A river laboratory's field teams need a small remote-controlled survey boat that measures water velocity, discharge and depth where wading or a manned boat is unsafe. One operator steers it from the bank. It must turn without headway and also work on hand lines, where it has to hold its heading in both shallow and fast water.

Two people carry it from a van over rough banks. A hole below the waterline must not sink it. The measuring unit must lift out without tools for tank checks, and measuring must continue when the propulsion battery is flat, on cells sold in ordinary shops. The drive must come off with hand tools for repair. The position antenna is the laboratory's standard one: 127 mm across, 5/8-11 UNC socket, TNC lead.

The maker is a small marine instrument firm. It has machining, routing, sheet-metal, plastics, printing and electronics shops, and suppliers for moulding, casting, extrusion, composites, rubber and coating.

| Subject | Target or limit |
|---|---|
| Volume | 40 a year |
| Making cost | €6,000 without antenna, tooling repaid in the first year |
| Size in the van, antenna fitted | 1,700 x 750 x 850 mm |
| Mass, ready to launch | 25 kg |
| Draught | 200 mm |
| Velocity profile | 0.1 to 30 m below the boat |
| Depth | 60 m |
| Thrust | 90 N lasting |
| Drive running time | 2 h at survey speed, 66 W |
| Instrument running time | 5 h |
| Pull on the hand-line bridle | 980 N, the rating of its hooks |
| Protection of electronics | IP67 |
| Surroundings | silty river water, -5 to 45 °C |

**Design reasoning**

**Floating shallow, even with a hole**

I start with draught, because the propulsion hangs below everything else. With 200 mm allowed and about 100 mm needed for a shrouded propeller, the hull itself may sink only a few centimetres. Two slim hulls, each 1,500 x 120 mm, give 0.36 m² of waterplane, so 22 kg sinks them about 60 mm. They also need beams to carry the instruments. A broad board with a float in its stern sinks about 33 mm, so I take the board.

It is closed-cell foam, 1,300 mm long and, with its skin, 88 mm thick amidships. A hollow shell would be lighter, but it floods when holed and needs a mould. Foam is routed from both sides without tooling, and hull and float together displace over three times the boat's mass. A 1.2 mm ASA skin takes the scraping underneath, and a rubber strip guards the bow.

The drive is a separate foam float that fills a notch in the stern. A 12 mm cross rod and one M6 screw hold it. For repair, both side bars and one rod end come off, the rod slides out, and the board is left whole. Five closed air chambers save mass in the float.

**Turning with no headway**

One propeller and a rudder would be simplest, but a rudder does nothing at rest. One propeller of the same size also needs more power, since ideal power rises with thrust to the power 1.5: 90 N from one takes 1.4 times what two at 45 N take. I use two, 260 mm apart and of opposite hand. One alone gives 45 N x 0.13 m = 5.9 N m of turning moment at standstill.

Each propeller is 76 mm across in a 79 mm nozzle. Less its 41 mm hub, it sweeps 3,200 mm². For 45 N the jet needs √(45 / (1,000 x 0.0032)) = 3.7 m/s, or 84 W. The motor gives 0.37 N m at 3,500 rpm, which is 136 W, so the propeller must reach 62 % efficiency. That isn't shown yet and has to be measured; if it falls short, the blades or the motor must change.

A dry motor needs a rotating seal, which silt wears. Mine is flooded: the stator is potted in epoxy, and the rotor runs outside it on PEEK bushes lubricated by the river. There is no gearing. The propeller screws straight to the rotor can, so the 5 mm shaft carries no propeller torque. Forward thrust presses a ground washer on the rear bush. With about 66 mm² left between the water grooves, that is 0.7 MPa. From there it passes through four arms, the nozzle and a bracket to a 3 mm aluminium plate. The thrust line lies 60 mm below the plate, so the moment is 2.7 N m, or 18 N at bracket screws 154 mm apart.

**Holding a heading on the lines**

A fixed skeg deep enough for fast water would ground before the nozzles in the shallows. I hang a 6 mm acetal fin on each side from a keeper that slides along a bar. One M6 screw, worked with a 4 mm key, clamps the fin stowed, trailing level or lowered. With the aft notch on the screw, the lowered fin reaches roughly 55 mm below the bottom, well above the lowest point of the nozzles. With the keeper fully aft and the fore notch on the screw, it reaches about 20 mm below them. A disc spring at the pivot keeps a loosened fin from dropping: I estimate 1.4 N m of friction against 1.1 N m of weight. I choose acetal because polyethylene would creep out of the clamp.

The bridle pulls on a lug of the power module's cradle, which is let into the foam. Over the glued floor either side of the drain gutter, 186 x 68 mm, 980 N averages 0.08 MPa of shear, with more at the corners because the lug lies off-centre.

**Seeing from the surface to the bed**

No single frequency covers the range. One 0.5 MHz transducer looks straight down for depth. Four at 1 MHz serve deep water and four at 3 MHz shallow water, all leaning 25 degrees. They sit in a 128 mm acetal housing, turned from stock and closed with radial O-rings.

The mast stands on the housing's cap, so the antenna lies over the measuring axis and the position needs no correction for a horizontal offset. The price is that mast and profiler lift out together. Eight fingers of the well's liner grip the housing, and a hand latch closes a collar round them. The well has no stop beneath, so the cap, turned from 140 mm bar, has a 138 mm shoulder. It rests on the collar and on the liner, whose mouth is 130 mm wide, and eight gaps in it pass the screws that hold the cap.

**Two supplies, and heat with no air**

Sixteen AA cells in series give 24 V, stepped down to 15 V for the profiler. They have their own sealed module and no wire to the drive. The drive pack holds 14.8 V x 15.6 Ah = 231 Wh. At 66 W that is 3.5 h on paper, which leaves room for cold and ageing. At full thrust the two motors together draw 27 A, so it lasts about 35 minutes. Each motor has a 30 A fuse, and its controller holds the phase current to 20 A lasting.

The sealed box cannot be ventilated. Pack and speed controllers therefore lie on an aluminium tray, on four 20 mm aluminium posts that stand on the wetted plate. Their 90 mm shanks alone would pass 167 x 4 x 0.000314 / 0.09 = 2.3 W/K. With the thinner necks, the joints and the box's walls I estimate 1.3 W/K, so 22 W at full thrust warms the pack by about 17 K. If the drive eased off once the pack reached 50 °C, full thrust would last only in water below about 33 °C. I therefore buy a pack whose cells and protection board are rated for discharge at 75 °C, and the drive eases off only from 70 °C.

**Forty boats and no moulds**

A mould for the power module's case, at perhaps €10,000, would add €250 to each boat in the first year. So the module, cowl, nozzles and brackets are sintered in PA12, and those that must keep water out are impregnated and painted. This allows the cable passage inside the thruster bracket. Flat parts are cut from sheet and round ones turned. I buy the hinged drive box, transducers, connectors, motor laminations, speed controllers and battery.

**Leads, assembly and service**

Each thruster lead leaves the resin, rises inside the bracket's pylon to a gland that takes any pull, and runs through a duct in the float to a plug under the box. None of it hangs in the stream. The profiler's cable and both coaxial leads loop above deck and unplug by hand.

The hull gets its anchors first, then skin, cradle and liner. The drive box and then the thrusters are built onto the float, which slides into the notch before the rod goes through. Bars and fins follow, then profiler, mast and power module. Cells draw out forward behind two thumb screws, on rails that climb 3 degrees within the case to clear the rising deck.

**Check against the brief**

- Volume: 40 a year is under one boat a week, and nothing needs a production mould. The shop hours for each boat have still to be added up.
- Cost: not costed. Parts, labour and tooling must be summed against €6,000 before release. Routed foam, sintered nylon and the stock box serve it.
- Size: met, 1,527 x 647 x 757 mm with fins trailing, against 1,700 x 750 x 850 mm. With the keepers fully aft the length is about 1,670 mm.
- Mass: met by estimate, 19.5 kg of 25 kg. The denser foam we stock could bring it to 22.4 kg. To be weighed.
- Draught: met by estimate, 33 + 113 = 146 mm of 200 mm, or about 165 mm with the fins in their fore notch. With the fins raised, the nozzles are lowest and have no guard, so they ground first. This stays open: they need a skid, for which about 50 mm of draught is left.
- Velocity profile and depth: to be tested.
- Thrust: 90 N to be tested. By estimate heat does not cut it in water at 45 °C: the pack reaches 45 + 17 = 62 °C, and the drive eases off only from 70 °C.
- Drive running time: met on capacity, 3.5 h against 2 h.
- Instrument running time: about 6 h estimated against 5 h, to be tested. Alkaline cells give far less at -5 °C, so the hours in the cold must be worked out, and the module cleared for lithium AA cells if they fall short.
- Bridle pull: to be tested. I estimate 28 MPa in the lug against 48 MPa. The peak shear in the foam has first to be calculated and compared with the foam's strength.
- IP67: to be tested on the profiler, the module and the box.
- Temperature: met by estimate for the pack at full thrust, 62 °C against 70 °C. Full thrust and survey speed are to be tested at 45 °C. The cold end is open until the AA cells are settled.
- Silty water: bush wear is to be tested.
- Turning and heading: to be tested on the water.
- Steering from the bank: by a 2.4 GHz receiver, its range to be tested.
- Surviving a hole: met. Flooding all five air chambers loses about 7 of some 70 litres, and the boat needs 19.5.
- Lifting out the profiler: met, with a hand latch and hand plugs. The cap's shoulder keeps it from dropping through the well as the latch opens.
- Removing the drive: met with hand tools, though the thread-locked rod end makes it a bench job.
- Measuring with a flat drive battery: met, on its own AA cells.
- Carrying by two people: to be tested. I estimate the centre of mass about 900 mm from the bow, so the handles stand at 795 to 1,005 mm, with their middle beside it. With handles amidships, at 590 to 800 mm, that point would lie 205 mm behind their middle, the stern would hang and one person might have to hold it there. The boat has to be weighed to confirm the centre of mass.
- Antenna: met, on a 5/8-11 stud with a TNC lead.

design.py (build123d, millimetres) builds the pieces and their assembly, and ends with product, the parts list, where each made piece names the folder of its shop programs. Its other words: bodies: what moves as one, the first standing still; joins: how the copies of a body hold; joints: a tree, each at 0 in the pose drawn; after: joints that move first; holds_by: the pair that keeps a setting, or hand, or load; stops: copies that meet at the end of a range; cables: drawn only; order: each copy with the way it comes from, and how far; show: about six seconds of the product at work; comes_out: pulls right out; yearly: how many are made in a year; spec: the ratings, loads, sizes and flows of such a product; turn: leaves its place by turning; drives: what moves each axis; balances: it walks, flies, swims or balances. Part 1 of 4:

FILE: design.py
"""Self-propelled acoustic survey boat: a foam board with a Doppler profiler, its power module and mast, and a twin-thruster drive module."""
from functools import cache
from math import acos, asin, atan2, cos, degrees, hypot, radians, sin, sqrt, tan

from build123d import *


SIDES = (-1, 1)  # port, starboard; the bow is at x = 0
PITCH = {3: 0.5, 4: 0.7, 5: 0.8, 6: 1, 8: 1.25}
CLEAR = {3: 3.4, 4: 4.5, 5: 5.5, 6: 6.6}
LEAD_IN = 0.5

# Hull
HULL_L = 1300
BOW_R, SIDE_Y, SIDE_X = 294, 284, 640  # a round bow; the sides run parallel from SIDE_X
DECK_X, DECK_Z, DECK_R = 760, 204, (3200, 4900)  # lowest point of the deck, and its rocker fore and aft
BEVEL_W, BEVEL_H = 42, 25
CHANNEL = [(14, 25), (42, 15), (62, 15), (112, 0)]  # half width and depth of its steps
BOTTOM_Z, SKIN_T, FLAT = 116, 1.2, (560, 980)  # flat of the bottom
BOW_ROCKER, STERN_ROCKER, STERN_RISE, TIP_R, TIP_END = 1400, 1500, 5, 52, 57
TIP_TRIM = [(23, SIDE_Y), (TIP_END, 242), (TIP_END, 232), (42, 192)]  # angle and y of the skin's corners on a lobe
NOTCH_X, NOTCH_R, NOTCH_Y, NOTCH_CORNER = 1295, 212, 192, 16
SCOOP_X, SCOOP = 1280, [(160, 180, 219, 159), (363, 243, 234, 219)]  # half length, half width, height amid and ahead
BUMPER_ARC, BUMPER_T, BUMPER_H = 50, 4, 28
ROPE_SLIT_Y, ROPE_SLIT = 159, (3, 4)  # in the deck, from anchor to anchor: width and depth
KEEL_Z = BOTTOM_Z + SKIN_T

# Deck fittings
ANCHOR_D, ANCHOR_CUP, ANCHOR_STEM, ANCHOR_L, ANCHOR_FLANGE, ANCHOR_DEEP = 40, 34, 14, 68, 3, 22
ANCHOR_PIN, ANCHOR_PIN_Z = (5, 32), -7.5
BOW_ANCHOR, MID_ANCHOR, STERN_ANCHOR_X = (160, 165), (728, 157), 961
BACKING_D, BACKING_T = 35, 1.5  # washers under the skin
HANDLE_X, HANDLE_Y, HANDLE_W, HANDLE_T, HANDLE_EYE, HANDLE_TOP = (795, 1005), 200, 22, 6, 32, 232  # their middle lies beside the centre of mass
HANDLE_RIBS, HANDLE_RIB_PITCH, HANDLE_RIB = 5, 24, (3.5, 2)  # finger ribs under the grip: radius and height
SLEEVE_D, SLEEVE_L, SLEEVE_FLANGE = 12, 82, (30, 3)
PAD_T = 5
PAD_OUTSIDE = [(-43, -42), (-15, -53), (12, -51), (38, -33), (52, -3), (48, 28), (30, 54), (5, 66), (-18, 62), (-31, 42), (-29, 20), (-18, 8)]
PAD_INSIDE = [PAD_OUTSIDE[-1], (-4, 17), (13, 13), (19, -4), (8, -24), (-14, -35), (-41, -35)]
GREEN_PADS, BLACK_PAD = [(195, -143, 0), (684, -146, 116), (690, 150, -150)], (208, 152, -150)  # x, y, turn
MID_RING, BOW_RING, RING_WIRE = (682, 118, 224, 20), (224, 152, 273, 15), 7  # x, y, z, radius
HOOK_L, HOOK_WIRE, ROPE_D = 50, 5, 8

# Side bars, keepers and fins
PIN_D, PIN_L, PIN_X, PIN_Z = 12, 160, (677, 1260), (161, 183)
BAR_Y, BAR_T, BAR_H = 300, 12, 25
BAR_L = hypot(PIN_X[1] - PIN_X[0], PIN_Z[1] - PIN_Z[0])
BAR_RISE = degrees(atan2(PIN_Z[1] - PIN_Z[0], PIN_X[1] - PIN_X[0]))
KEEPER_AT, KEEPER_TRAVEL, KEEPER_SLANT, KEEPER_SPAN, KEEPER_W = -242, (-141, 280), 14, 49, 25  # along the bar from the aft pin; its travel aft and forward
KEEPER_T, BACK_T, KEEPER_PLAY = 6, 5, (0.05, 0.35)  # play behind and before the bar
SHOE_L, SHOE_T, SHOE_PLAY = 40, 5, 0.3  # the keeper's flat shoes above and below the bar
SMALL_RING, RING_POCKET = (5, 2), (9.6, 1.1)  # an O-ring in the keeper plate, squeezed 0.5, rubs on the bar
STOP_D, STOP_L, STOP_DEEP = 5, 12, 7.5  # spring pins in the bar's inner face
STOP_AT = [KEEPER_AT + way * (KEEPER_W + STOP_D) / 2 / cos(radians(KEEPER_SLANT)) - run for way, run in zip((1, -1), KEEPER_TRAVEL)]
FIN_T, PIVOT_D, PIVOT_HEAD = 6, 14, (28, 2)
SPANNER_D, SPANNER_SPAN = 2.5, 19  # holes in the pivot nut's head and the rod end's flange
DISC_BORE, DISC_D, DISC_T, DISC_H = 14.2, 28, 0.8, 1.05  # pressed 0.75, on the flat of its curve: wet, it holds a loosened fin with 1.4 N m or more against 1.1 of its weight
SHIM_D, SHIM_T = 30, 0.5
FIN_GAP = DISC_H + SHIM_T
FIN_TOP, FIN_BOTTOM = [(0, 15), (243, 37), (470, 33)], [(475, -56), (250, -72), (8, -68)]  # from the pivot
FIN_NOSE, FIN_TAIL = (-30, -24), (512, -12)
FIN_NOTCHES, FIN_NOTCH_W, FIN_TIES = [(108, 19), (247, 29)], 14, [(332, -17), (470, -14)]
CLAMP_D, CLAMP_EDGE, CLAMP_SPIGOT, CLAMP_SEAT, CLAMP_PRESS = 25, 1, (10, 4), 4.5, 0.08  # the bar's aft screw clamps the fin between a pad in the bar and the cross rod's end
ROD_END_HUB, ROD_END_STUD, ROD_END_RELIEF, ROD_END_THREAD = 18, 12, (4.6, 2), 13
FIN_HOLE, FIN_SCREW_L, FIN_SCREW_OUT = 7, 35, 18  # so far out, the screw frees the fin and still hangs in the bar
FIN_FREE, FIN_SWING, FIN_DEPLOYED = 278, (-14.5, 162.8), -10  # with the keeper so far forward it swings between two stops; lowered, its aft notch lies round the screw

# Well and profiler; heights are those in the boat
WELL_X, WELL_D, WELL_SEAT = 820, 140, 180
LINER_FLANGE, COLLET_D, COLLET_SLIT = 148, 134, (6, 30)
COLLET_FINGERS, COLLET_LAND, COLLET_PLAY, WELL_PLAY = 8, 12, 0.1, 1  # only the finger tips grip; play on the diameter
COLLAR_D, COLLAR_Z, COLLAR_FLAT, COLLAR_SLIT, COLLAR_TURN = 160, (206, 238), 73, (9, 3), -22
LATCH_SCREWS, CATCH_SCREWS = [(-28, 0), (-19, 0)], [(26, -5.5), (26, 5.5)]  # along and across the flat
LATCH_PILOT = (2.3, 7.5)
PROFILER_D, PROFILER_BORE, PROFILER_NECK = 128, 114, 92
FACE_Z, FACE_R, BEAM_LEAN, HEAD_FLOOR = 82, 23, 25, 114
SEAMS, SPIGOT_L, SEAM_SCREW, SEAM_SUNK, SEAM_SCREWS = (118, 236), 24, 7, 1.1, (4, 8)
ORING, ORING_GROOVE, ORING_AT = (108, 3), (109.2, 4), 18  # bore and cord; root and width of the groove
RELIEF_D, RELIEF_L = 116, 11  # the mouths are wider than the free O-ring as far as past the screw holes
CAP_TOP, CAP_ROOF, CAP_EDGE, CAP_NOTCH, SOCKET_X = 336, 30, 11, (26, 20), -40
CAP_SHOULDER, CAP_GAP = (138, 8), 12  # diameter and height of the shoulder that rests on liner and collar; width of its gaps for the seam screws
PANEL_HOLE, ELBOW_STEM, SOCKET_RING, SOCKET_GROOVE = 12.3, 18, (12.5, 1.5), (16, 1.15)  # for M12 bulkhead threads, with an O-ring in the flange
DEPTH_BEAM, LOW_BEAM, HIGH_BEAM, TRANSDUCER_T = 34, (32, 41, 45), (20, 50, 0), 12  # diameter, radius, first angle
POCKET_PLAY, POCKET_MOUTH, POTTING_T = 0.1, 1.8, 5  # the lead-in of a pocket; resin over the head's floor
BEAM_CORD, BEAM_GROOVE, BEAM_SEAL_AT = 1.5, (1.15, 2.1), 8  # O-rings of transducers and thermistor; depth and width of the gland
PROBE_AT, PROBE_D, PROBE_L, PROBE_FLANGE, PROBE_PLUG = (-26, 0), 8, 32, (11, 1.5), (-39, -14)  # the water's thermistor
STACK_D, STACK_R, STACK_GAP, STACK_ANGLES, BOARD_T = 108, 50, 20, (30, 150, 270), 1.6
RIBBON_Y, RIBBON_NOTCH, MAIN_PLUG = (34, 23), (24, 8), (-28, 0)  # plugs on the boards
RIBBON_ROOM = 9  # from the ribbon's header to a plug on the other face, so that the pins of both can be soldered
STACK_Z = [SEAMS[0] + SPIGOT_L + STACK_GAP + k * (STACK_GAP + BOARD_T) for k in range(3)]

# Mast
FOOT_SCREWS, FOOT_RAIL, FOOT_T, FOOT_BOSS, FOOT_H, FOOT_FLOOR = (66, 60), 18, 15, 40, 34, 10
MAST_D, MAST_WALL, MAST_TOP, MAST_PLUG_L = 18, 1.5, 650, 25
MAST_HEAD_Z, MAST_HEAD_D, MAST_FLARE, ANTENNA_Z = 620, 28, 48, 692
STUD_D, STUD_PITCH, STUD_L = 15.875, 25.4 / 11, 20  # 5/8-11 UNC survey thread
ANTENNA_D, ANTENNA_PORT = 127, (-22, 30)
WHIP_X, WHIP_Z, BRACKET_H, BRACKET_D, ARM_W, ARM_T = -107, 612, 19, 29, 22, 4
ARM_RIB, ARM_BLEND, WHIP_HOLE = (2, 4), 6, 8.2
THUMB_Z, THUMB_L, THUMB_BOSS, THUMB_FLAT, WING_TURN = 9, 25, 16, 14, 55
MAST_Z = CAP_TOP + FOOT_FLOOR

# Power module, about the middle of its underside
MODULE_AT, MODULE_TILT = (533, 0, 186), 4
MODULE, MODULE_R, MODULE_WALL, MODULE_END = (184, 92, 70), 14, 4, 9
MOUTH, COVER, COVER_SCREW_Y = (66, 54), (86, 62, 6), 38
LUG_X, LUG_Y, LUG_L, LUG_Z, LUG_R = -70, (30, 66), (40, 24), (12, 43), 5
LUG_HOLE, LUG_HOLES = 8, [(56, 22), (56, 34)]  # one for each leg, which ends in a stopper knot
GASKET_SHEET, GASKET_T, STOP_PAD = 1.5, 1, 5.4  # as cut, as squeezed, and the pads that stop the squeeze
HOLDER, HOLDER_TAB, CELL_D, CELL_L, CELL_PITCH, CELL_LAYERS = (110, 63, 31), (14, 3, 26), 14.3, 50.3, 15.5, 16
HOLDER_Z, HOLDER_LEAN, HOLDER_PLAY = 11.5, 3, 0.3  # its rails at the mouth; they climb towards it, so that the holder draws out over the rising deck
RADIO_BOARD, RADIO_Z, RADIO_PLUG_X, WHIP_PLUG_X, BATTERY_PLUG_Y, DATA_PLUG = (130, 64), 44.5, 54, 38, -12, (52, 7)
LENS_X, LENS, LENS_STEM, VENT_AT, VENT_D, VENT_HOLE = (-19, 1), (8, 1), (5, 21), (-3, 19), 9, 1.5
BUTTON_AT, BUTTON_D, BUTTON_DEEP, BUTTON_LUGS = (12, 51.5), 8, 23, 3.6  # y and z on the rear plate, above the plugs
PORT_Y, PORT_Z, PORT_WALL = 24, 40, 5
REAR_PLATE, REAR_PLAY, REAR_END, REAR_SCREWS = (74.4, 52.4, 5.7), 0.3, 16, (62, 41)  # it lies flush in the aft face and carries sockets and button
REAR_WINDOWS = [(PORT_Z, 66, 21, 8), (46, 44, 22, 5)]  # height of the middle, size and corner of the opening behind it
STRAP_X, STRAP_W, STRAP_T, STRAP_UNDER = (-34, 26), 25, 2, 5
BAY_X, BAY_W, BAY_Z, BAY_PLAY = (418, 636), 102, 172, 0.3
GUTTER_W, GUTTER_DEEP, DRAIN_X, DRAIN_D, WEEP_D = 24, 4, 624, 14, 6  # under the cradle the bay drains through the bottom
TNC_D, TNC_PITCH = 11.1, 25.4 / 28  # 7/16-28 UNEF

# Drive module
FLOAT_GAP, FLOAT_WING, FLOAT_END, FLOAT_Y, FLOAT_TOP, FLOAT_DECK_T, SIDE_PAD_T = 4, 1310, 1514, 278, 231, 3, 3
PLATE_T, PLATE_W, PLATE_END, TONGUE_W = 3, 320, 1460, 90
CHAMBERS, CHAMBER_DEEP = [(1447, 0, 102, 132), *[(x, s * y, *size) for s in SIDES for x, y, *size in ((1422, 172, 152, 180), (1205, 117, 74, 76))]], 94  # x, y and size of the air chambers under the deck
PLUG_WELL_X, PLUG_WELL, LEAD_SOCKET_Y = 1322, (54, 112), 25  # open from below: the thrusters plug into the box's floor
LEAD_WAY_D, LEAD_DUCT = 27, (32, 296, 62)  # a hole in the plate passes each plug, and a duct above the plate takes its lead to the well: width, length, height
LEAD_SOCKET, LEAD_PLUG_L, LEAD_D = (21, 12, 15), 44, 6  # diameter and length of the stem, and how far it stands out
ROD_WELL, ROD_WELL_H = (24, 56), 78  # the cross rod's two holes meet in it
BOX_X, BOX_Z, BOX, BOX_WALL = 1260, 206, (242, 126, 76), 3
RIM, RIM_T, LID_W, LID_H, SEAL, SEAL_W, SEAL_T, SEAL_DEEP = (266, 142), 5, 130, 22, (252, 135), 4, 4, 2.9
HINGE_X, HINGE_Y, HINGE_R, HINGE_PIN, LID_SWING = 98, -77, 4.5, (3, 40), 120.5
CLASP_Y, CLASP_DROP, CLASP_W, CLASP_SWING = 69.5, 22, 26, 114.4
POSTS, POST_D, POST_NECK, TRAY, TRAY_T, TRAY_Z = (208, 96), 20, (12, 0.75), (228, 114), 2, 8  # the posts' threaded necks pass the floor and carry the tray
POST_NUT = (17, 3)  # across flats and high: it reaches past the O-ring's counterbore to the full floor
PACK, PACK_X, PACK_SENSOR, ESC, ESC_AT = (138, 74, 66), -42, (-24, 50), (46, 20, 10), (72, 47)  # the controllers lie by the aft posts
XT60, XT60_PITCH, XT60_NOSE, PACK_SOCKET = (15.6, 8.2, 16), 7.2, 8, (20, 60)  # y and z of the socket in the pack's aft end
DRIVE_BOARD, DRIVE_BOARD_T, DRIVE_BOARD_X, DRIVE_HOLES, DRIVE_GAP = (76, 104), 1.2, 75, (66, 72), 30
DRIVE_PLUG_X, ESC_PLUG_Y, SERVO_PLUG, RECEIVER_PLUG_X, SENSOR_PLUG, FUSE_AT = -19, 39, (21, 44), 31, (32, -17), (-1, 15)  # plugs and fuses on the board
SWITCH_AT, BOX_VENT_AT, RECEIVER, RECEIVER_X = (-20, 46), (30, 46), (26, 15, 45), 52
COWL_FLANGE, COWL_FOOT, COWL_TOP = (-39, 112, 44), (-27, 105, 33), (10, 91, 25)  # nose, tail, half width
COWL_H, COWL_FLANGE_T, COWL_WALL = 166, 8, 2.5
COWL_SCREWS = [(-33.5, 0), (24, -38.5), (24, 38.5), (106, -38.5), (106, 38.5)]
COWL_SEAL_W, COWL_SEAL_EYE, COWL_SEAL_R = 3, 11, 2  # the gasket's band, its eyes round the stop pads, and the blend between them
NOSE_R, NOSE_Y, POST_L = NOTCH_R - FLOAT_GAP, NOTCH_Y - FLOAT_GAP, BOX_Z - BOTTOM_Z

# Thrusters: z runs aft from the nozzle's lip, y is up
THRUSTER_X, THRUSTER_Y = 1350, 130
NOZZLE_D, NOZZLE_BORE, NOZZLE_L, NOZZLE_PAD, PAD_HOLES, PAD_Z = 100, 79, 50, 53, 19, 31
HUB_D, HUB_Z, WEB_T, TUBE_D, TUBE_END = 41, (-5, 6.5), 4, 10.7, 23.9
ARM_FOOT, ARM_SCREW_Z, ARM_SCREW_R = (9, 44.5, 14), 7.5, 47.5  # width, reach, length of a foot
STATOR_D, STATOR_BORE, STATOR_Z, AIR_GAP, MAGNET_T, POLES = 28, 11, (8, 22), 0.5, 2, 12
SLOTS, TOOTH_W, COIL_R, COIL_T = 9, 2.6, (7.6, 12.4), 1.4
CAN_D, CAN_Z, CAN_PLATE, PROP_SCREW_R, FLUSH_D = 36, (7.5, 31), 5, 10, 4
POTTING_OVER = 0.8  # resin over the coil heads
SHAFT_D, SHAFT_Z, SET_GROOVE, BUSH_D, END_PLAY = 5, (-14, 33.5), (4.6, 3), 7, 0.2
CLIP_GROOVE, CLIP_D, CLIP_T = (4, 0.75), 9, 0.7  # DIN 6799, size 4
PROP_D, PROP_PITCH, PROP_Z, PROP_WALL = 76, 72, 22, 3
BLADE = [(16, 20, 3.6), (24, 26, 3), (31, 30, 2.4), (39, 30, 2)]  # radius, chord, thickness
NOSE_TIP, TAIL_TIP, NOSE_SCREW_X, NOSE_SEAT = -46, 72, 14, 14
LEAD_Y, LEAD_END, LEAD_BEND, POTTING_SLEEVE, POTTING_MOUTH = 12.5, 4, 3 * LEAD_D, (8.5, 11), -19  # the lead lies 23 deep in resin; bore and outside of its sleeve
LEAD_Z = POTTING_MOUTH - LEAD_BEND
PYLON = [(0, LEAD_Z, 44, 18), (-46, -31, 30, 13)]  # it covers the lead from the nose up to the gland: height, middle, chord and thickness at root and foot
GLAND_D, GLAND_PITCH, GLAND_STEM, GLAND_H, GLAND_NUT = 12, 1.5, 8, 22, (17, 5)  # its nut slides into a slot in the bracket, which keeps it from turning
MOUNT_SCREWS, MOUNT_W, MOUNT_T = (-72, 82), 44, 10
CAN_BORE = STATOR_D + 2 * (AIR_GAP + MAGNET_T)
THRUSTER_Z = BOTTOM_Z - PLATE_T - MOUNT_T - NOZZLE_PAD

UP, DOWN = (Align.CENTER, Align.CENTER, Align.MIN), (Align.CENTER, Align.CENTER, Align.MAX)
X, Y, Z = Vector(1, 0, 0), Vector(0, 1, 0), Vector(0, 0, 1)


# ---------------------------------------------------------------- shared features
def seat(at, way=Z, across=None):
    """A place whose z points along way."""
    return Plane(origin=at, z_dir=way, x_dir=across).location


def polar(r, angle, z=0):
    return Vector(r * cos(radians(angle)), r * sin(radians(angle)), z)


def grid(size):
    return [(a * size[0] / 2, b * size[1] / 2) for a in SIDES for b in SIDES]


def outline(points, plane=Plane.XZ):
    """A closed outline; a third number rounds that corner."""
    with BuildSketch(plane) as sketch:
        Polygon(*[p[:2] for p in points], align=None)
        for u, v, r in (p for p in points if len(p) == 3):
            fillet(sketch.vertices().sort_by_distance((u, v, 0))[0], r)
    return sketch.sketch


def bore(d, depth):
    Cylinder(d / 2, depth, align=DOWN, mode=Mode.SUBTRACT)


def tapped(d, depth):
    """A blind thread, drilled three pitches deeper."""
    bore(d, depth)
    bore(d - PITCH[d], depth + 3 * PITCH[d])


def countersunk(d, depth):
    """Seat and hole for an ISO 10642 screw."""
    Cone(CLEAR[d] / 2, 1.12 * d, 1.12 * d - CLEAR[d] / 2, align=DOWN, mode=Mode.SUBTRACT)
    bore(CLEAR[d], depth)


def insert_hole(d, length):
    bore(d + 1, length + 2)


def hexagon(flats, z0, z1, mode=Mode.ADD):
    add(Solid.extrude(Face(Wire.make_polygon([polar(flats / sqrt(3), 60 * k, z0) for k in range(6)])), Z * (z1 - z0)), mode=mode)


def slab(length, width, r, z0, z1, at=(0, 0), mode=Mode.ADD):
    with BuildSketch(Plane.XY.offset(z0)) as sketch, Locations(at):
        RectangleRounded(length, width, r)
    extrude(sketch.sketch, z1 - z0, mode=mode)


def block(x, y, z, mode=Mode.ADD):
    """A box between two values on each axis."""
    with Locations((sum(x) / 2, sum(y) / 2, sum(z) / 2)):
        Box(*(abs(b - a) for a, b in (x, y, z)), mode=mode)


# ---------------------------------------------------------------- hull
def deck(x):
    r = DECK_R[1] if x > DECK_X else DECK_R[0]
    return DECK_Z + r - sqrt(r * r - (x - DECK_X) ** 2)


def half_beam(x):
    """Aft of the bow two equal arcs ease the side in."""
    run, drop = (SIDE_X - BOW_R) / 2, (BOW_R - SIDE_Y) / 2
    r = (run * run + drop * drop) / (2 * drop)
    if x < BOW_R + run:
        return BOW_R - r + sqrt(r * r - (x - BOW_R) ** 2)
    return SIDE_Y + r - sqrt(r * r - min(x - SIDE_X, 0) ** 2)


RISE_END = (FLAT[1] + STERN_ROCKER * sin(radians(STERN_RISE)), KEEL_Z + STERN_ROCKER * (1 - cos(radians(STERN_RISE))))
TIP_X = HULL_L - SKIN_T - TIP_R
TIP_Z = RISE_END[1] + (TIP_X - RISE_END[0]) * tan(radians(STERN_RISE)) + TIP_R / cos(radians(STERN_RISE))
BOW_SWEEP = 25  # degrees of the bow's rocker, on past the stem
ANCHORS = [(x, s * y, round(deck(x) - sunk)) for (x, y), sunk in ((BOW_ANCHOR, 1), (MID_ANCHOR, 0)) for s in SIDES] + [(STERN_ANCHOR_X, 0, KEEL_Z + ANCHOR_L)]
LUG_POCKET, LUG_POCKET_AT = (LUG_L[0] + 2 * BAY_PLAY, LUG_Y[1] - LUG_Y[0] + 2 * BAY_PLAY, LUG_R + BAY_PLAY), (MODULE_AT[0] + LUG_X, sum(LUG_Y) / 2)
SKIN_HOLES = [(DRAIN_X, DRAIN_D + 1), (WELL_X, WELL_D + 1), (STERN_ANCHOR_X, 8)]
HANDLE_Z = [round(deck(x) - 1) for x in HANDLE_X]
HANDLE_FEET = [(x, s * HANDLE_Y, z) for s in SIDES for x, z in zip(HANDLE_X, HANDLE_Z)]


def keel_line(out, end):
    """The bottom from the bow to the angle end on the stern tips, out from the core."""
    with BuildLine() as line:
        CenterArc((FLAT[0], KEEL_Z + BOW_ROCKER), BOW_ROCKER + out, -90 - BOW_SWEEP, BOW_SWEEP)
        Line((FLAT[0], KEEL_Z - out), (FLAT[1], KEEL_Z - out))
        rise = CenterArc((FLAT[1], KEEL_Z + STERN_ROCKER), STERN_ROCKER + out, -90, STERN_RISE)
        tip = CenterArc((TIP_X, TIP_Z), TIP_R + out, STERN_RISE - 90, end + 90 - STERN_RISE)
        Line(rise @ 1, tip @ 0)
    return line.line, Vector(FLAT[0], KEEL_Z + BOW_ROCKER) + polar(BOW_ROCKER + out, -90 - BOW_SWEEP), tip @ 1


def notch_plan(r, y, corner):
    """A round nose that runs into two parallel sides."""
    knee = NOTCH_X - sqrt(r * r - y * y)
    with BuildSketch() as plan:
        with BuildLine():
            ThreePointArc((knee, -y), (NOTCH_X - r, 0), (knee, y))
            Polyline((knee, y), (FLOAT_END, y), (FLOAT_END, -y), (knee, -y))
        make_face()
        fillet(plan.vertices().group_by(Axis.X)[0], corner)
    return plan.sketch


@cache
def hull_plan():
    mid = (BOW_R + SIDE_X) / 2
    with BuildSketch() as plan:
        with BuildLine():
            ThreePointArc((BOW_R, -BOW_R), (0, 0), (BOW_R, BOW_R))
            for s in SIDES:
                for a, b in ((BOW_R, mid), (mid, SIDE_X)):
                    ThreePointArc(*[(x, s * half_beam(x)) for x in (a, (a + b) / 2, b)])
            Polyline((SIDE_X, SIDE_Y), (HULL_L + 5, SIDE_Y), (HULL_L + 5, -SIDE_Y), (SIDE_X, -SIDE_Y))
        make_face()
        add(notch_plan(NOTCH_R, NOTCH_Y, NOTCH_CORNER), mode=Mode.SUBTRACT)
    return plan.sketch


@cache
def bevel_cutter():
    """What the bevel takes off the deck's edge, from one stern tip round the bow to the other."""
    side = [(Vector(x, half_beam(x)), -Y) for x in range(BOW_R + 38, HULL_L + 40, 38)]
    bow = [(Vector(BOW_R, 0) + polar(BOW_R, a * 7.5), -polar(1, a * 7.5)) for a in range(12, 37)]
    sections = []
    for edge, inward in side[::-1] + bow + [(Vector(p.X, -p.Y), Y) for p, _ in side]:
        top = edge + inward * BEVEL_W
        chine, top = edge + Z * (deck(edge.X) - BEVEL_H), top + Z * deck(top.X)
        low, high = chine + (chine - top) * 0.2, top + (top - chine) * 0.2
        sections.append(Wire.make_polygon([low, high, low + Z * 2 * BEVEL_H]))
    return Solid.make_loft(sections)


@cache
def scoop_cutter():
    """The hollow round the notch: a cone between two sloping ellipses."""
    rims = []
    for a, b, amid, ahead in SCOOP:
        slope = Plane((SCOOP_X, 0, amid), x_dir=(a, 0, amid - ahead), z_dir=(ahead - amid, 0, a))
        rims.append(Wire([Edge.make_ellipse(hypot(a, amid - ahead), b, slope)]))
    return Solid.make_loft(rims, ruled=True)


def deck_section():
    """Across the boat at its lowest point: y and z."""
    half = [(y, DECK_Z - depth) for y, depth in CHANNEL] + [(BOW_R + 20, DECK_Z)]
    return [(-y, z) for y, z in half[::-1]] + half


def make_hull_core():
    line, stem, tip = keel_line(0, 75)
    with BuildPart() as hull:
        with BuildSketch(Plane.XZ):
            with BuildLine():
                add(line)
                Polyline(tip, (tip.X - 40, DECK_Z + 110), (stem.X, DECK_Z + 110), stem)
            make_face()
        extrude(amount=BOW_R + 10, both=True)
        extrude(hull_plan(), 2 * DECK_Z, dir=Z, mode=Mode.INTERSECT)
        above = outline(deck_section() + [(BOW_R + 20, 2 * DECK_Z), (-BOW_R - 20, 2 * DECK_Z)], Plane.YZ.offset(DECK_X))
        for r, way in zip(DECK_R, (Y, -Y)):
            revolve(above, Axis((DECK_X, 0, DECK_Z + r), way), 15, mode=Mode.SUBTRACT)
        with BuildSketch(Plane.YZ.offset(DECK_X)) as slits, Locations(*[(s * ROPE_SLIT_Y, DECK_Z) for s in SIDES]):
            Rectangle(ROPE_SLIT[0], 2 * ROPE_SLIT[1])
        rocker, (fore, aft) = Axis((DECK_X, 0, DECK_Z + DECK_R[0]), Y), (degrees(asin((DECK_X - x) / DECK_R[0])) for x, _ in (BOW_ANCHOR, MID_ANCHOR))
        revolve(slits.sketch.rotate(rocker, aft), rocker, fore - aft, mode=Mode.SUBTRACT)
        add(bevel_cutter(), mode=Mode.SUBTRACT)
        add(scoop_cutter(), mode=Mode.SUBTRACT)
        slab(BAY_X[1] - BAY_X[0], BAY_W, 11, BAY_Z, DECK_Z + 60, (sum(BAY_X) / 2, 0), Mode.SUBTRACT)
        slab(*LUG_POCKET, BAY_Z, DECK_Z + 60, LUG_POCKET_AT, Mode.SUBTRACT)
        slab(BAY_X[1] - BAY_X[0], GUTTER_W, 11, BAY_Z - GUTTER_DEEP, BAY_Z, (sum(BAY_X) / 2, 0), Mode.SUBTRACT)
        with Locations((DRAIN_X, 0, BAY_Z)):
            bore(DRAIN_D, BAY_Z)
        with Locations((WELL_X, 0, WELL_SEAT)):
            bore(WELL_D + 0.4, WELL_SEAT)
            Cylinder(LINER_FLANGE / 2 + 0.5, 40, align=UP, mode=Mode.SUBTRACT)
        with Locations(*ANCHORS):
            bore(ANCHOR_CUP + 0.4, ANCHOR_DEEP + 0.5)
            bore(ANCHOR_STEM + 0.2, 2 * ANCHOR_L)
            with Locations((0, 0, 20)):
                bore(ANCHOR_D + 1, 20 + ANCHOR_FLANGE)
        with Locations(*[(x, y, z - ANCHOR_L) for x, y, z in ANCHORS[:-1]]):
            bore(BACKING_D + 1, 50)
        with Locations(*HANDLE_FEET):
            Cylinder(HANDLE_EYE / 2 + 3, 10, align=UP, mode=Mode.SUBTRACT)
            bore(SLEEVE_D + 0.2, SLEEVE_L)
            with Locations((0, 0, SLEEVE_FLANGE[1] - SLEEVE_L)):
                bore(SLEEVE_FLANGE[0] + 1, 30)
        with Locations(*[seat((x, s * BAR_Y, z), s * Y) for x, z in zip(PIN_X, PIN_Z) for s in SIDES]):
            bore(PIN_D + 0.2, PIN_L)
    return hull.part


def make_bottom_skin():
    (inner, a0, a1), (outer, b0, b1) = keel_line(0, TIP_END), keel_line(SKIN_T, TIP_END)
    mid = (TIP_TRIM[0][0] + TIP_END) / 2
    facing = Plane((TIP_X, 0, TIP_Z), x_dir=Y, z_dir=(cos(radians(mid)), 0, sin(radians(mid))))
    corners = [Vector(y, TIP_R * sin(radians(a - mid))) for a, y in TIP_TRIM]
    with BuildPart() as skin:
        with BuildSketch(Plane.XZ):
            with BuildLine():
                add([inner, outer])
                Line(a0, b0)
                Line(a1, b1)
            make_face()
        extrude(amount=BOW_R + 10, both=True)
        extrude(hull_plan(), 2 * DECK_Z, dir=Z, mode=Mode.INTERSECT)
        for low, high in ((corners[0], corners[1]), (corners[3], corners[2])):
            low, high = low + (low - high) * 0.1, high + (high - low) * 0.1
            for s in SIDES:
                extrude(outline([(s * low.X, low.Y), (s * high.X, high.Y), (s * low.X, high.Y)], facing), 2 * TIP_R, dir=facing.z_dir, mode=Mode.SUBTRACT)
        for x, d in SKIN_HOLES:
            with Locations((x, 0, KEEL_Z + 1)):
                bore(d, 5)
    return skin.part


def bumper_top(angle):
    return deck(BOW_R * (1 - cos(radians(angle)))) - BEVEL_H - 2


def make_bow_bumper():
    with BuildPart() as bumper:
        for angle in range(-BUMPER_ARC, BUMPER_ARC + 1, 5):
            out = polar(1, 180 + angle)
            with BuildSketch(Plane(Vector(BOW_R, 0, bumper_top(angle)) + out * BOW_R, x_dir=out, z_dir=out.cross(Z))):
                Rectangle(BUMPER_T, BUMPER_H, align=(Align.MIN, Align.MAX))
        loft()
    return bumper.part


# ---------------------------------------------------------------- deck fittings and rigging
ANCHOR_OUTSIDE = [(ANCHOR_STEM / 2 - LEAD_IN, -ANCHOR_L), (ANCHOR_STEM / 2, LEAD_IN - ANCHOR_L), (ANCHOR_STEM / 2, -ANCHOR_DEEP), (ANCHOR_CUP / 2 - 1, -ANCHOR_DEEP), (ANCHOR_CUP / 2, 1 - ANCHOR_DEEP),
                  (ANCHOR_CUP / 2, -ANCHOR_FLANGE), (ANCHOR_D / 2, -ANCHOR_FLANGE), (ANCHOR_D / 2, -1), (ANCHOR_D / 2 - 1, 0)]
ANCHOR_INSIDE = [(15, 0), (12, -ANCHOR_FLANGE), (12, ANCHOR_FLANGE - ANCHOR_DEEP)]
SLEEVE_OUTSIDE = [(SLEEVE_D / 2 - LEAD_IN, 0), (SLEEVE_D / 2, -LEAD_IN), (SLEEVE_D / 2, SLEEVE_FLANGE[1] - SLEEVE_L), (SLEEVE_FLANGE[0] / 2, SLEEVE_FLANGE[1] - SLEEVE_L), (SLEEVE_FLANGE[0] / 2, -SLEEVE_L)]
THREAD_DEEP = 20  # blind M5 and M6 threads in anchors, sleeves, pins and posts


def make_deck_anchor():
    with BuildPart() as anchor:
        revolve(outline([(0, -ANCHOR_L), *ANCHOR_OUTSIDE, *ANCHOR_INSIDE, (0, ANCHOR_INSIDE[-1][1])]), Axis.Z)
        with Locations(seat((0, 0, -ANCHOR_L), -Z)):
            tapped(6, THREAD_DEEP)
        with Locations(seat((0, ANCHOR_CUP, ANCHOR_PIN_Z), Y)):
            bore(ANCHOR_PIN[0], 2 * ANCHOR_CUP)
    return anchor.part


def make_handle_sleeve():
    with BuildPart() as sleeve:
        revolve(outline([(0, 0), *SLEEVE_OUTSIDE, (0, -SLEEVE_L)]), Axis.Z)
        tapped(6, THREAD_DEEP)
    return sleeve.part


def make_handle():
    (x0, x1), (z0, z1), flat = HANDLE_X, HANDLE_Z, HANDLE_EYE / 2 - 2
    with BuildPart() as handle:
        with BuildSketch(Plane.XZ):
            with BuildLine():
                under, _ = [Spline((x0 + flat, z0 + up), (x0 + 55, HANDLE_TOP - 8 + up), ((x0 + x1) / 2, HANDLE_TOP + up), (x1 - 55, HANDLE_TOP - 7 + up), (x1 - flat, z1 + up), tangents=[(1, 0.8), (1, -0.8)])
                            for up in (0, HANDLE_T)]
                for x, inner, z in ((x0, x0 + flat, z0), (x1, x1 - flat, z1)):
                    Polyline((inner, z), (x, z), (x, z + HANDLE_T), (inner, z + HANDLE_T))
            make_face()
            with Locations(*[under @ (0.5 + (k - HANDLE_RIBS // 2) * HANDLE_RIB_PITCH / under.length) + Y * (HANDLE_RIB[0] - HANDLE_RIB[1]) for k in range(HANDLE_RIBS)]):
                Circle(HANDLE_RIB[0])
        extrude(amount=HANDLE_W / 2, both=True)
        with Locations((x0, 0, z0), (x1, 0, z1)):
            Cylinder(HANDLE_EYE / 2, HANDLE_T, align=UP)
            Hole(CLEAR[6] / 2)
    return handle.part


def make_chafe_pad():
    with BuildPart() as pad:
        with BuildSketch():
            with BuildLine():
                Spline(*PAD_OUTSIDE)
                Spline(*PAD_INSIDE)
                Line(PAD_INSIDE[-1], PAD_OUTSIDE[0])
            make_face()
        extrude(amount=PAD_T, dir=Z)
    return pad.part


def make_ring(r):
    with BuildPart() as ring:
        Torus(r, RING_WIRE / 2)
    return ring.part


def make_snap_hook():
    """Pear-shaped, along x from the middle of its wide end; the gate is shut."""
    wide, narrow = 10, 6
    run = HOOK_L - HOOK_WIRE - wide - narrow
    lean = degrees(asin((wide - narrow) / run))
    with BuildPart() as hook:
        with BuildLine():
            big = CenterArc((0, 0), wide, 90 - lean, 180 + 2 * lean)
            small = CenterArc((run, 0), narrow, lean - 90, 180 - 2 * lean)
            Line(big @ 1, small @ 0)
            Line(small @ 1, big @ 0)
        with BuildSketch(Plane(big @ 0, z_dir=big % 0)):
            Circle(HOOK_WIRE / 2)
        sweep()
    return hook.part


def make_rope_lashing():
    """Five turns of cord round the rope."""
    with BuildPart() as lashing:
        with Locations(*[(0, 0, 4 * k) for k in range(-2, 3)]):
            Torus(ROPE_D / 2 + 2.5, 2.5)
    return lashing.part


# ---------------------------------------------------------------- side bars and fins
def rod(d, length, lead=LEAD_IN):
    return [(d / 2 - lead, 0), (d / 2, -lead), (d / 2, lead - length), (d / 2 - lead, -length)]


SPACER_L = BAR_Y - SIDE_Y
SPACER_OUTSIDE = [(13, 0), (13, -3), (20, -10, 4), (20, -SPACER_L)]
SHOE_H = BAR_T + sum(KEEPER_PLAY)
PIVOT_L = FIN_GAP + FIN_T + PIVOT_HEAD[1]
PIVOT_OUTSIDE = [(PIVOT_D / 2 - 0.3, 0), (PIVOT_D / 2, -0.3), (PIVOT_D / 2, PIVOT_HEAD[1] - PIVOT_L), (PIVOT_HEAD[0] / 2, PIVOT_HEAD[1] - PIVOT_L), (PIVOT_HEAD[0] / 2, -PIVOT_L)]
KEEPER_MID = Vector(PIN_X[1], PIN_Z[1]) + polar(KEEPER_AT, BAR_RISE)  # x and z in the boat
KEEPER_WAY = polar(1, 90 + BAR_RISE + KEEPER_SLANT)
FIN_PIVOT = KEEPER_MID + KEEPER_WAY * KEEPER_SPAN / 2
FIN_HOLE_AT = Vector(PIN_X[1], PIN_Z[1]) - FIN_PIVOT  # behind the bar
BACK_Y = BAR_Y - KEEPER_PLAY[0] - BACK_T
FIN_Y = BACK_Y - FIN_GAP - FIN_T
CLAMP_PAD_T, ROD_END_FLANGE = BAR_Y - FIN_Y - FIN_T, FIN_Y - SIDE_Y
ROD_END_L = ROD_END_FLANGE + ROD_END_HUB
LOBE_WASHER_D, ROD_L = 36, 2 * (FIN_Y - ROD_END_L)
CLAMP_FACE = [(CLAMP_D / 2 - CLAMP_EDGE, 0), (CLAMP_D / 2, -CLAMP_EDGE)]
ROD_END_FLANGE_OUTSIDE = [*CLAMP_FACE, (CLAMP_D / 2, -ROD_END_FLANGE)]
ROD_END_OUTSIDE = [(PIN_D / 2, -ROD_END_FLANGE), *rod(PIN_D, ROD_END_L)[2:], (3, -ROD_END_L), *rod(6, ROD_END_L + ROD_END_STUD)[2:]]
CLAMP_PAD_SPIGOT = [(CLAMP_D / 2, -CLAMP_PAD_T), ((CLAMP_SPIGOT[0] + CLAMP_PRESS) / 2, -CLAMP_PAD_T), *rod(CLAMP_SPIGOT[0] + CLAMP_PRESS, CLAMP_PAD_T + CLAMP_SPIGOT[1])[2:]]


def make_side_pin():
    with BuildPart() as pin:
        revolve(outline([(0, 0), *rod(PIN_D, PIN_L), (0, -PIN_L)]), Axis.Z)
        tapped(6, THREAD_DEEP)
    return pin.part


def make_cross_rod():
    # it runs through both lobes and the float
    with BuildPart() as cross:
        revolve(outline([(0, 0), *rod(PIN_D, ROD_L), (0, -ROD_L)]), Axis.Z)
        with Locations(Pos(0, 0, 0), seat((0, 0, -ROD_L), -Z)):
            tapped(6, THREAD_DEEP)
    return cross.part


def make_rod_end():
    """Screwed into the cross rod with thread lock; its flange, at z = 0, is the inner jaw of the fin's clamp."""
    root, wide = ROD_END_RELIEF[0] / 2, ROD_END_RELIEF[1]
    with BuildPart() as end:
        revolve(outline([(0, 0), *ROD_END_FLANGE_OUTSIDE, *ROD_END_OUTSIDE, (0, -ROD_END_L - ROD_END_STUD)]), Axis.Z)
        revolve(outline([(root, -ROD_END_L), (PIN_D, -ROD_END_L), (PIN_D, -ROD_END_L - wide), (root, -ROD_END_L - wide)]), Axis.Z, mode=Mode.SUBTRACT)
        tapped(6, ROD_END_THREAD)
        with GridLocations(SPANNER_SPAN, 0, 2, 1):
            Hole(SPANNER_D / 2)
    return end.part


def make_clamp_pad():
    """The outer jaw of the fin's clamp, at z = 0; its spigot is pressed into the bar."""
    with BuildPart() as pad:
        revolve(outline([(0, 0), *CLAMP_FACE, *CLAMP_PAD_SPIGOT, (0, -CLAMP_PAD_T - CLAMP_SPIGOT[1])]), Axis.Z)
        Hole(CLEAR[6] / 2)
    return pad.part


def make_bar_spacer():
    with BuildPart() as spacer:
        revolve(outline([(0, 0), *SPACER_OUTSIDE, (0, -SPACER_L)]), Axis.Z)
        Hole((PIN_D + 0.2) / 2)
    return spacer.part


def make_side_bar():
    """The aft hole is the origin, z = 0 the inner face."""
    with BuildPart() as bar:
        with BuildSketch(), Locations((-BAR_L / 2, 0)):
            SlotCenterToCenter(BAR_L, BAR_H)
        extrude(amount=BAR_T)
        fillet(bar.faces().sort_by(Axis.Z)[-1].edges(), 3)
        with Locations((0, 0, BAR_T), (-BAR_L, 0, BAR_T)):
            countersunk(6, BAR_T)
        with Locations(*[seat((x, 0, 0), -Z) for x in STOP_AT]):
            bore(STOP_D, STOP_DEEP)
        with Locations(seat((0, 0, 0), -Z)):
            bore(CLAMP_SPIGOT[0], CLAMP_SEAT)
            with Locations((0, 0, -CLAMP_SEAT)):  # the drill's point
                Cone(0, CLAMP_SPIGOT[0] / 2, 0.3 * CLAMP_SPIGOT[0], align=DOWN, mode=Mode.SUBTRACT)
    return bar.part


def keeper_plans(side):
    """The plate; the plate with the toes of both shoes; and the channel between the shoes."""
    turn, back = 90 + side * KEEPER_SLANT, ((BAR_H + SHOE_PLAY) / 2 + SHOE_T) / cos(radians(KEEPER_SLANT))
    with BuildSketch() as plate:
        SlotCenterToCenter(KEEPER_SPAN, KEEPER_W)
    with BuildSketch() as shoes:
        Polygon(*[X * a * back + polar(b * SHOE_L / 2, turn) for a, b in ((-1, -1), (1, -1), (1, 1), (-1, 1))], align=None)
        fillet(shoes.vertices(), 1)
        add(plate.sketch)
        fillet([v for v in shoes.vertices() if abs(abs(v.Y) - KEEPER_W / 2) < 0.01 and abs(v.X) < KEEPER_SPAN / 2 - 0.1], 2.2)
    with BuildSketch() as channel:
        RectangleRounded(SHOE_L + 20, BAR_H + SHOE_PLAY, 7, rotation=turn)
    return plate.sketch, shoes.sketch, channel.sketch


def make_keeper_plate(side):
    """One piece with the two shoes that guide it on the bar; z = 0 faces the bar."""
    plan, shoes, channel = keeper_plans(side)
    with BuildPart() as plate:
        extrude(plan, KEEPER_T, dir=Z)
        fillet(plate.faces().sort_by(Axis.Z)[-1].edges(), 3)
        extrude(shoes, SHOE_H, dir=-Z)
        extrude(channel, SHOE_H, dir=-Z, mode=Mode.SUBTRACT)
        with GridLocations(KEEPER_SPAN, 0, 2, 1):
            Hole(CLEAR[5] / 2)
        with Locations(seat((0, 0, 0), -Z)):
            bore(*RING_POCKET)
    return plate.part


def make_keeper_back():
    with BuildPart() as plate:
        with BuildSketch():
            SlotCenterToCenter(KEEPER_SPAN, KEEPER_W)
        extrude(amount=BACK_T)
        with GridLocations(KEEPER_SPAN, 0, 2, 1):
            Hole(2.5)
    return plate.part


def make_pivot_nut():
    """It jams against the keeper's tapped back, so the journal's length alone sets the disc spring."""
    with BuildPart() as nut:
        revolve(outline([(0, 0), *PIVOT_OUTSIDE, (0, -PIVOT_L)]), Axis.Z)
        Hole(2.5)
        with GridLocations(SPANNER_SPAN, 0, 2, 1):
            Hole(SPANNER_D / 2)
    return nut.part


def make_fin():
    """Lies in x and y about its pivot. The bar's aft screw clamps it through the tail's notch when it is stowed, through a hole when it trails level, and through a top notch when it is lowered."""
    with BuildPart() as fin:
        with BuildSketch():
            with BuildLine():
                top, bottom = ThreePointArc(*FIN_TOP), ThreePointArc(*FIN_BOTTOM)
                Spline(top @ 1, FIN_TAIL, bottom @ 0, tangents=[top % 1, bottom % 0], tangent_scalars=[1.4, 1.4])
                Spline(bottom @ 1, FIN_NOSE, top @ 0, tangents=[bottom % 1, top % 0], tangent_scalars=[1.2, 1.2])
            make_face()
            for x, y in FIN_NOTCHES:
                SlotCenterPoint((x, y + 15), (x, y), FIN_NOTCH_W, mode=Mode.SUBTRACT)
            SlotCenterPoint((FIN_TAIL[0] + 5, FIN_TAIL[1]), (FIN_TAIL[0] - 10, FIN_TAIL[1]), FIN_NOTCH_W, mode=Mode.SUBTRACT)
            with Locations(FIN_HOLE_AT):
                Circle(FIN_HOLE / 2, mode=Mode.SUBTRACT)
            Circle((PIVOT_D + 0.2) / 2, mode=Mode.SUBTRACT)
            with Locations(*FIN_TIES):
                Circle(3, mode=Mode.SUBTRACT)
        extrude(amount=FIN_T, dir=Z)
    return fin.part


# ---------------------------------------------------------------- well and profiler
R_OUT, R_BORE, R_NECK, R_SPIGOT, R_STEP = PROFILER_D / 2, PROFILER_BORE / 2, PROFILER_NECK / 2, PROFILER_BORE / 2 - 0.05, RELIEF_D / 2 - 0.1
LAND_Z = COLLAR_Z[1] - 3 - COLLET_LAND
LINER_OUTSIDE = [(WELL_D / 2 - 1, BOTTOM_Z), (WELL_D / 2, BOTTOM_Z + 1), (WELL_D / 2, WELL_SEAT), (LINER_FLANGE / 2, WELL_SEAT), (LINER_FLANGE / 2, COLLAR_Z[0]), (COLLET_D / 2, COLLAR_Z[0]),
                 (COLLET_D / 2, COLLAR_Z[1] - LEAD_IN), (COLLET_D / 2 - LEAD_IN, COLLAR_Z[1])]
LINER_INSIDE = [(R_OUT + 1, COLLAR_Z[1]), (R_OUT + COLLET_PLAY / 2, COLLAR_Z[1] - 3), (R_OUT + COLLET_PLAY / 2, LAND_Z), (R_OUT + WELL_PLAY / 2, LAND_Z - 2), (R_OUT + WELL_PLAY / 2, BOTTOM_Z)]
COLLAR_OUTSIDE = [(COLLAR_D / 2 - 1, COLLAR_Z[0]), (COLLAR_D / 2, COLLAR_Z[0] + 1), (COLLAR_D / 2, COLLAR_Z[1], 4)]
COLLAR_INSIDE = [(COLLET_D / 2, COLLAR_Z[1]), (COLLET_D / 2, LAND_Z), (COLLET_D / 2 + 0.5, LAND_Z - 2), (COLLET_D / 2 + 0.5, COLLAR_Z[0] + 1), (COLLET_D / 2 + 1.5, COLLAR_Z[0])]
COLLAR_FACE = Plane((COLLAR_FLAT, 0, sum(COLLAR_Z) / 2), x_dir=Y, z_dir=X)


def spigot(z):
    """From the seam at z up to the lead-in that the next piece slips over."""
    return [(R_OUT, z), (R_STEP, z), (R_STEP, z + RELIEF_L - 1), (R_SPIGOT, z + RELIEF_L), (R_SPIGOT, z + SPIGOT_L - 2), (R_SPIGOT - 1, z + SPIGOT_L)]


def mouth(z):
    """From inside down to the seam at z: the cone that squeezes the O-ring lies beyond the screw holes."""
    return [(R_BORE, z + RELIEF_L + 3), (RELIEF_D / 2, z + RELIEF_L), (RELIEF_D / 2, z + 0.8), (RELIEF_D / 2 + 0.8, z)]


def oring_groove(seam):
    z0, z1 = (seam + ORING_AT + way * ORING_GROOVE[1] / 2 for way in SIDES)
    revolve(outline([(ORING_GROOVE[0] / 2, z0), (R_OUT, z0), (R_OUT, z1), (ORING_GROOVE[0] / 2, z1)]), Axis.Z, mode=Mode.SUBTRACT)


def seam_screws(k, r=R_OUT - SEAM_SUNK):
    return [seat(polar(r, 360 * n / SEAM_SCREWS[k], SEAMS[k] + SEAM_SCREW), polar(1, 360 * n / SEAM_SCREWS[k])) for n in range(SEAM_SCREWS[k])]

def seam_holes(k):
    with Locations(*seam_screws(k)):
        countersunk(3, R_OUT - R_BORE)
        Cone(3.36, 5.36, 2, align=UP, mode=Mode.SUBTRACT)


def beams(group):
    """The faces of four slanted transducers, z along the beam."""
    _, r, first = group
    return [seat(polar(r, a, FACE_Z + (r - FACE_R) * tan(radians(BEAM_LEAN))), polar(sin(radians(BEAM_LEAN)), a, -cos(radians(BEAM_LEAN)))) for a in range(first, 360, 90)]


BEAM_SEATS = [(DEPTH_BEAM, [seat((0, 0, FACE_Z), -Z)]), (LOW_BEAM[0], beams(LOW_BEAM)), (HIGH_BEAM[0], beams(HIGH_BEAM))]
TRANSDUCER_PLUGS = [(p.X, min(p.Y, RIBBON_Y[0] - RIBBON_ROOM)) for _, places in BEAM_SEATS for p in ((place * Pos(0, 0, -46)).position for place in places)]
PROBE = Pos(*PROBE_AT, HEAD_FLOOR)
HEAD_OUTSIDE = [(FACE_R, FACE_Z), (R_OUT, FACE_Z + (R_OUT - FACE_R) * tan(radians(BEAM_LEAN)), 2), *spigot(SEAMS[0])]
HEAD_INSIDE = [(R_NECK, SEAMS[0] + SPIGOT_L), (R_NECK, HEAD_FLOOR)]
HOUSING_OUTSIDE = [(R_OUT, SEAMS[0]), *spigot(SEAMS[1])]
HOUSING_INSIDE = [(R_NECK, SEAMS[1] + SPIGOT_L), (R_NECK, SEAMS[1] - 8), (R_BORE, SEAMS[1] - 12), *mouth(SEAMS[0])]
CAP_OUTSIDE = [(R_OUT, SEAMS[1]), (R_OUT, COLLAR_Z[1]), (CAP_SHOULDER[0] / 2, COLLAR_Z[1]), (CAP_SHOULDER[0] / 2, COLLAR_Z[1] + CAP_SHOULDER[1]), (R_OUT, COLLAR_Z[1] + CAP_SHOULDER[1]), (R_OUT, CAP_TOP, CAP_EDGE)]
CAP_INSIDE = [(R_BORE, CAP_TOP - CAP_ROOF), *mouth(SEAMS[1])]
SEAM_THREAD, STACK_THREAD, FOOT_THREAD, LEAD_HOLE, LEAD_DEEP, WIRE_D = 8, 7, 13, 8, 34, 2  # a lead's hole passes its plug


def make_well_liner():
    with BuildPart() as liner:
        revolve(outline(LINER_OUTSIDE + LINER_INSIDE), Axis.Z)
        with Locations((0, 0, COLLAR_Z[1])), PolarLocations(R_OUT, COLLET_FINGERS):
            Box(20, *COLLET_SLIT, align=DOWN, mode=Mode.SUBTRACT)
    return liner.part


def make_clamp_collar():
    with BuildPart() as collar:
        revolve(outline(COLLAR_OUTSIDE + COLLAR_INSIDE), Axis.Z)
        block((COLLAR_FLAT, COLLAR_D), (-50, 50), (0, CAP_TOP), Mode.SUBTRACT)
        block((0, COLLAR_D), (COLLAR_SLIT[0] - COLLAR_SLIT[1] / 2, COLLAR_SLIT[0] + COLLAR_SLIT[1] / 2), (0, CAP_TOP), Mode.SUBTRACT)
        with Locations(COLLAR_FACE), Locations(*LATCH_SCREWS, *CATCH_SCREWS):
            bore(*LATCH_PILOT)
    return collar.part


def make_draw_latch():
    """Base, lever and bail, shut on the catch at +x; two nuts behind the lever's cross pin set its pull."""
    with BuildPart() as latch:
        block((-32, 4), (-5.5, 5.5), (0, 1))
        block((-4, 4), (-5.5, 5.5), (0, 10))
        extrude(outline([(5, 2), (5, 12, 4), (-32, 12), (-38, 14), (-38, 13), (-30, 9), (-8, 2)]), 7, both=True)
        block((-34, -4), (-6, 6), (1, 11), Mode.SUBTRACT)
        with BuildLine():
            bail = FilletPolyline((-14, -10, 5), (20.5, -10, 5), (20.5, 10, 5), (-14, 10, 5), radius=2)
        with BuildSketch(Plane(bail @ 0, z_dir=bail % 0)):
            Circle(1.25)
        sweep()
        with Locations(seat((-6, 0, 5), Y)):
            Cylinder(2.5, 25)
        with Locations(*[seat((-8.4, s * 10, 5), -X) for s in SIDES]):
            hexagon(5, 0, 3)
        with Locations(seat((-38, 0, 19.5), Y)):  # the ring of its safety pin
            Torus(6, 0.75)
        with Locations(*LATCH_SCREWS):
            Hole(1.7)
            with Locations((0, 0, 20)):
                bore(7, 15)
    return latch.part


def make_latch_catch():
    with BuildPart() as catch:
        block((18, 31), (-10, 10), (0, 1))
        extrude(outline([(19.25, 0), (19.25, 6.5), (21.5, 7.5), (21, 8.5), (18, 7.2), (18, 0)]), 5, both=True)
        with Locations(*CATCH_SCREWS):
            Hole(1.7)
    return catch.part


def make_profiler_head():
    with BuildPart() as head:
        revolve(outline([(0, FACE_Z), *HEAD_OUTSIDE, *HEAD_INSIDE, (0, HEAD_FLOOR)]), Axis.Z)
        oring_groove(SEAMS[0])
        for d, places in BEAM_SEATS:
            with Locations(*places):
                bore(d, TRANSDUCER_T)
                Cone(d / 2, d / 2 + POCKET_MOUTH, POCKET_MOUTH, align=DOWN, mode=Mode.SUBTRACT)
                bore(LEAD_HOLE, LEAD_DEEP)
        with Locations(PROBE):
            bore(PROBE_D, PROBE_L)
            Cone(PROBE_D / 2, PROBE_D / 2 + LEAD_IN, LEAD_IN, align=DOWN, mode=Mode.SUBTRACT)
        with Locations(*seam_screws(0, R_STEP)):
            tapped(3, SEAM_THREAD)
        with Locations(*[polar(STACK_R, a, SEAMS[0] + SPIGOT_L) for a in STACK_ANGLES]):
            tapped(3, STACK_THREAD)
    return head.part


def make_profiler_housing():
    with BuildPart() as housing:
        revolve(outline(HOUSING_OUTSIDE + HOUSING_INSIDE), Axis.Z)
        oring_groove(SEAMS[1])
        seam_holes(0)
        with Locations(*seam_screws(1, R_STEP)):
            tapped(3, SEAM_THREAD)
    return housing.part


def make_profiler_cap():
    floor = CAP_TOP - CAP_NOTCH[1]
    with BuildPart() as cap:
        revolve(outline([*CAP_OUTSIDE, (0, CAP_TOP), (0, CAP_TOP - CAP_ROOF), *CAP_INSIDE]), Axis.Z)
        with Locations((0, 0, COLLAR_Z[1])), PolarLocations(R_OUT - 0.5, SEAM_SCREWS[1]):
            Box(20, CAP_GAP, CAP_SHOULDER[1], align=(Align.MIN, Align.CENTER, Align.MIN), mode=Mode.SUBTRACT)
        seam_holes(1)
        with BuildSketch(Plane.XY.offset(floor)):
            SlotCenterPoint((SOCKET_X - 30, 0), (SOCKET_X, 0), CAP_NOTCH[0])
        extrude(amount=CAP_NOTCH[1], mode=Mode.SUBTRACT)
        with Locations((SOCKET_X, 0, floor)):
            bore(PANEL_HOLE, CAP_ROOF)
        with Locations(*[(x, y, CAP_TOP) for x, y in grid(FOOT_SCREWS)]):
            tapped(5, FOOT_THREAD)
    return cap.part


def sealed_plug(d, length):
    """The outside of what is pushed into a bore d, with the groove for its O-ring."""
    body, root, (z0, z1) = rod(d - POCKET_PLAY, length), d / 2 - BEAM_GROOVE[0], (way * BEAM_GROOVE[1] / 2 - BEAM_SEAL_AT for way in (1, -1))
    return [(0, 0), *body[:2], (body[1][0], z0), (root, z0), (root, z1), (body[1][0], z1), *body[2:], (0, -length)]


def make_beam_seal(d):
    return make_oring(d - BEAM_GROOVE[0], BEAM_CORD)


def make_transducer(d):
    """A piezoceramic disc on its backing, potted in a cup behind a urethane window at z = 0."""
    with BuildPart() as transducer:
        revolve(outline(sealed_plug(d, TRANSDUCER_T)), Axis.Z)
    return transducer.part


def make_thermistor():
    """It is pushed in from inside; the tip of its sheath stands in the water."""
    with BuildPart() as probe:
        revolve(outline(sealed_plug(PROBE_D, PROBE_L)), Axis.Z)
        Cylinder(PROBE_FLANGE[0] / 2, PROBE_FLANGE[1], align=UP)
    return probe.part


def make_head_potting():
    """Poured over the head's floor and down each lead's hole onto the transducer's back: it holds all nine, and is a second seal behind their O-rings."""
    backs = [place * Pos(0, 0, -TRANSDUCER_T) for _, places in BEAM_SEATS for place in places]
    with BuildPart() as resin:
        with Locations((0, 0, HEAD_FLOOR)):
            Cylinder(R_NECK, POTTING_T, align=UP)
        with Locations(*backs):
            Cylinder(LEAD_HOLE / 2, LEAD_DEEP - TRANSDUCER_T, align=DOWN)
            bore(WIRE_D + 0.1, LEAD_DEEP)
        split(bisect_by=Plane.XY.offset(HEAD_FLOOR + POTTING_T), keep=Keep.BOTTOM)
        with Locations(PROBE):
            for d, high in (PROBE_FLANGE, (WIRE_D + 0.1, POTTING_T)):
                Cylinder(d / 2, high, align=UP, mode=Mode.SUBTRACT)
    return resin.part


def make_profiler_board():
    """A notch in the rim passes the ribbon."""
    with BuildPart() as board:
        with BuildSketch():
            Circle(STACK_D / 2)
            with Locations((0, STACK_D / 2)):
                RectangleRounded(RIBBON_NOTCH[0], 2 * RIBBON_NOTCH[1], 3, mode=Mode.SUBTRACT)
            with Locations(*[polar(STACK_R, a) for a in STACK_ANGLES]):
                Circle(1.6, mode=Mode.SUBTRACT)
        extrude(amount=BOARD_T)
    return board.part


def bulkhead_stem(length):
    """The threaded stem, and round it the groove in the flange."""
    Cylinder(SOCKET_GROOVE[0] / 2, SOCKET_GROOVE[1], align=UP, mode=Mode.SUBTRACT)
    with Locations((0, 0, SOCKET_GROOVE[1])):
        Cylinder(6, length + SOCKET_GROOVE[1], align=DOWN)


def make_wet_socket():
    """Eight-pin bulkhead socket; the plug's locking sleeve screws onto it."""
    with BuildPart() as socket:
        hexagon(17, 0, 4)
        Cylinder(7.5, 14, align=UP)
        bulkhead_stem(12)
        with Locations((0, 0, 14)):
            bore(10, 8)
    return socket.part


def make_elbow_socket():
    """The same at right angles: the plug comes from -x."""
    with BuildPart() as socket:
        Cylinder(9.5, 19, align=UP)
        bulkhead_stem(ELBOW_STEM)
        with Locations(seat((-18, 0, 10), -X)):
            Cylinder(7.5, 18, align=DOWN)
            bore(10, 8)
    return socket.part


WET_PLUG_L = 62


def make_wet_plug():
    with BuildPart() as plug:
        revolve(outline([(0, -7.5), (4.5, -7.5), (5, -7), (5, 0), (7.5, 0), (7.5, -7), (9, -7), (9, 24, 2), (7, 26), (4.5, WET_PLUG_L), (0, WET_PLUG_L)]), Axis.Z)
    return plug.part


# ---------------------------------------------------------------- mast and antennas
MAST_BORE = MAST_D - 2 * MAST_WALL
MAST_HEAD_OUTSIDE = [(STUD_D / 2 - 1.5, ANTENNA_Z + STUD_L), (STUD_D / 2, ANTENNA_Z + STUD_L - 1.5), (STUD_D / 2, ANTENNA_Z), (MAST_FLARE / 2, ANTENNA_Z), (MAST_FLARE / 2, ANTENNA_Z - 4),
                     (MAST_HEAD_D / 2, MAST_TOP), (MAST_HEAD_D / 2, MAST_HEAD_Z + 1), (MAST_HEAD_D / 2 - 1, MAST_HEAD_Z)]
MAST_HEAD_INSIDE = [(MAST_D / 2 + 0.05 + LEAD_IN, MAST_HEAD_Z), (MAST_D / 2 + 0.05, MAST_HEAD_Z + LEAD_IN), (MAST_D / 2 + 0.05, MAST_TOP)]
STUD_RELIEF = (12.6, 4)
TNC_PLUG_L = 34
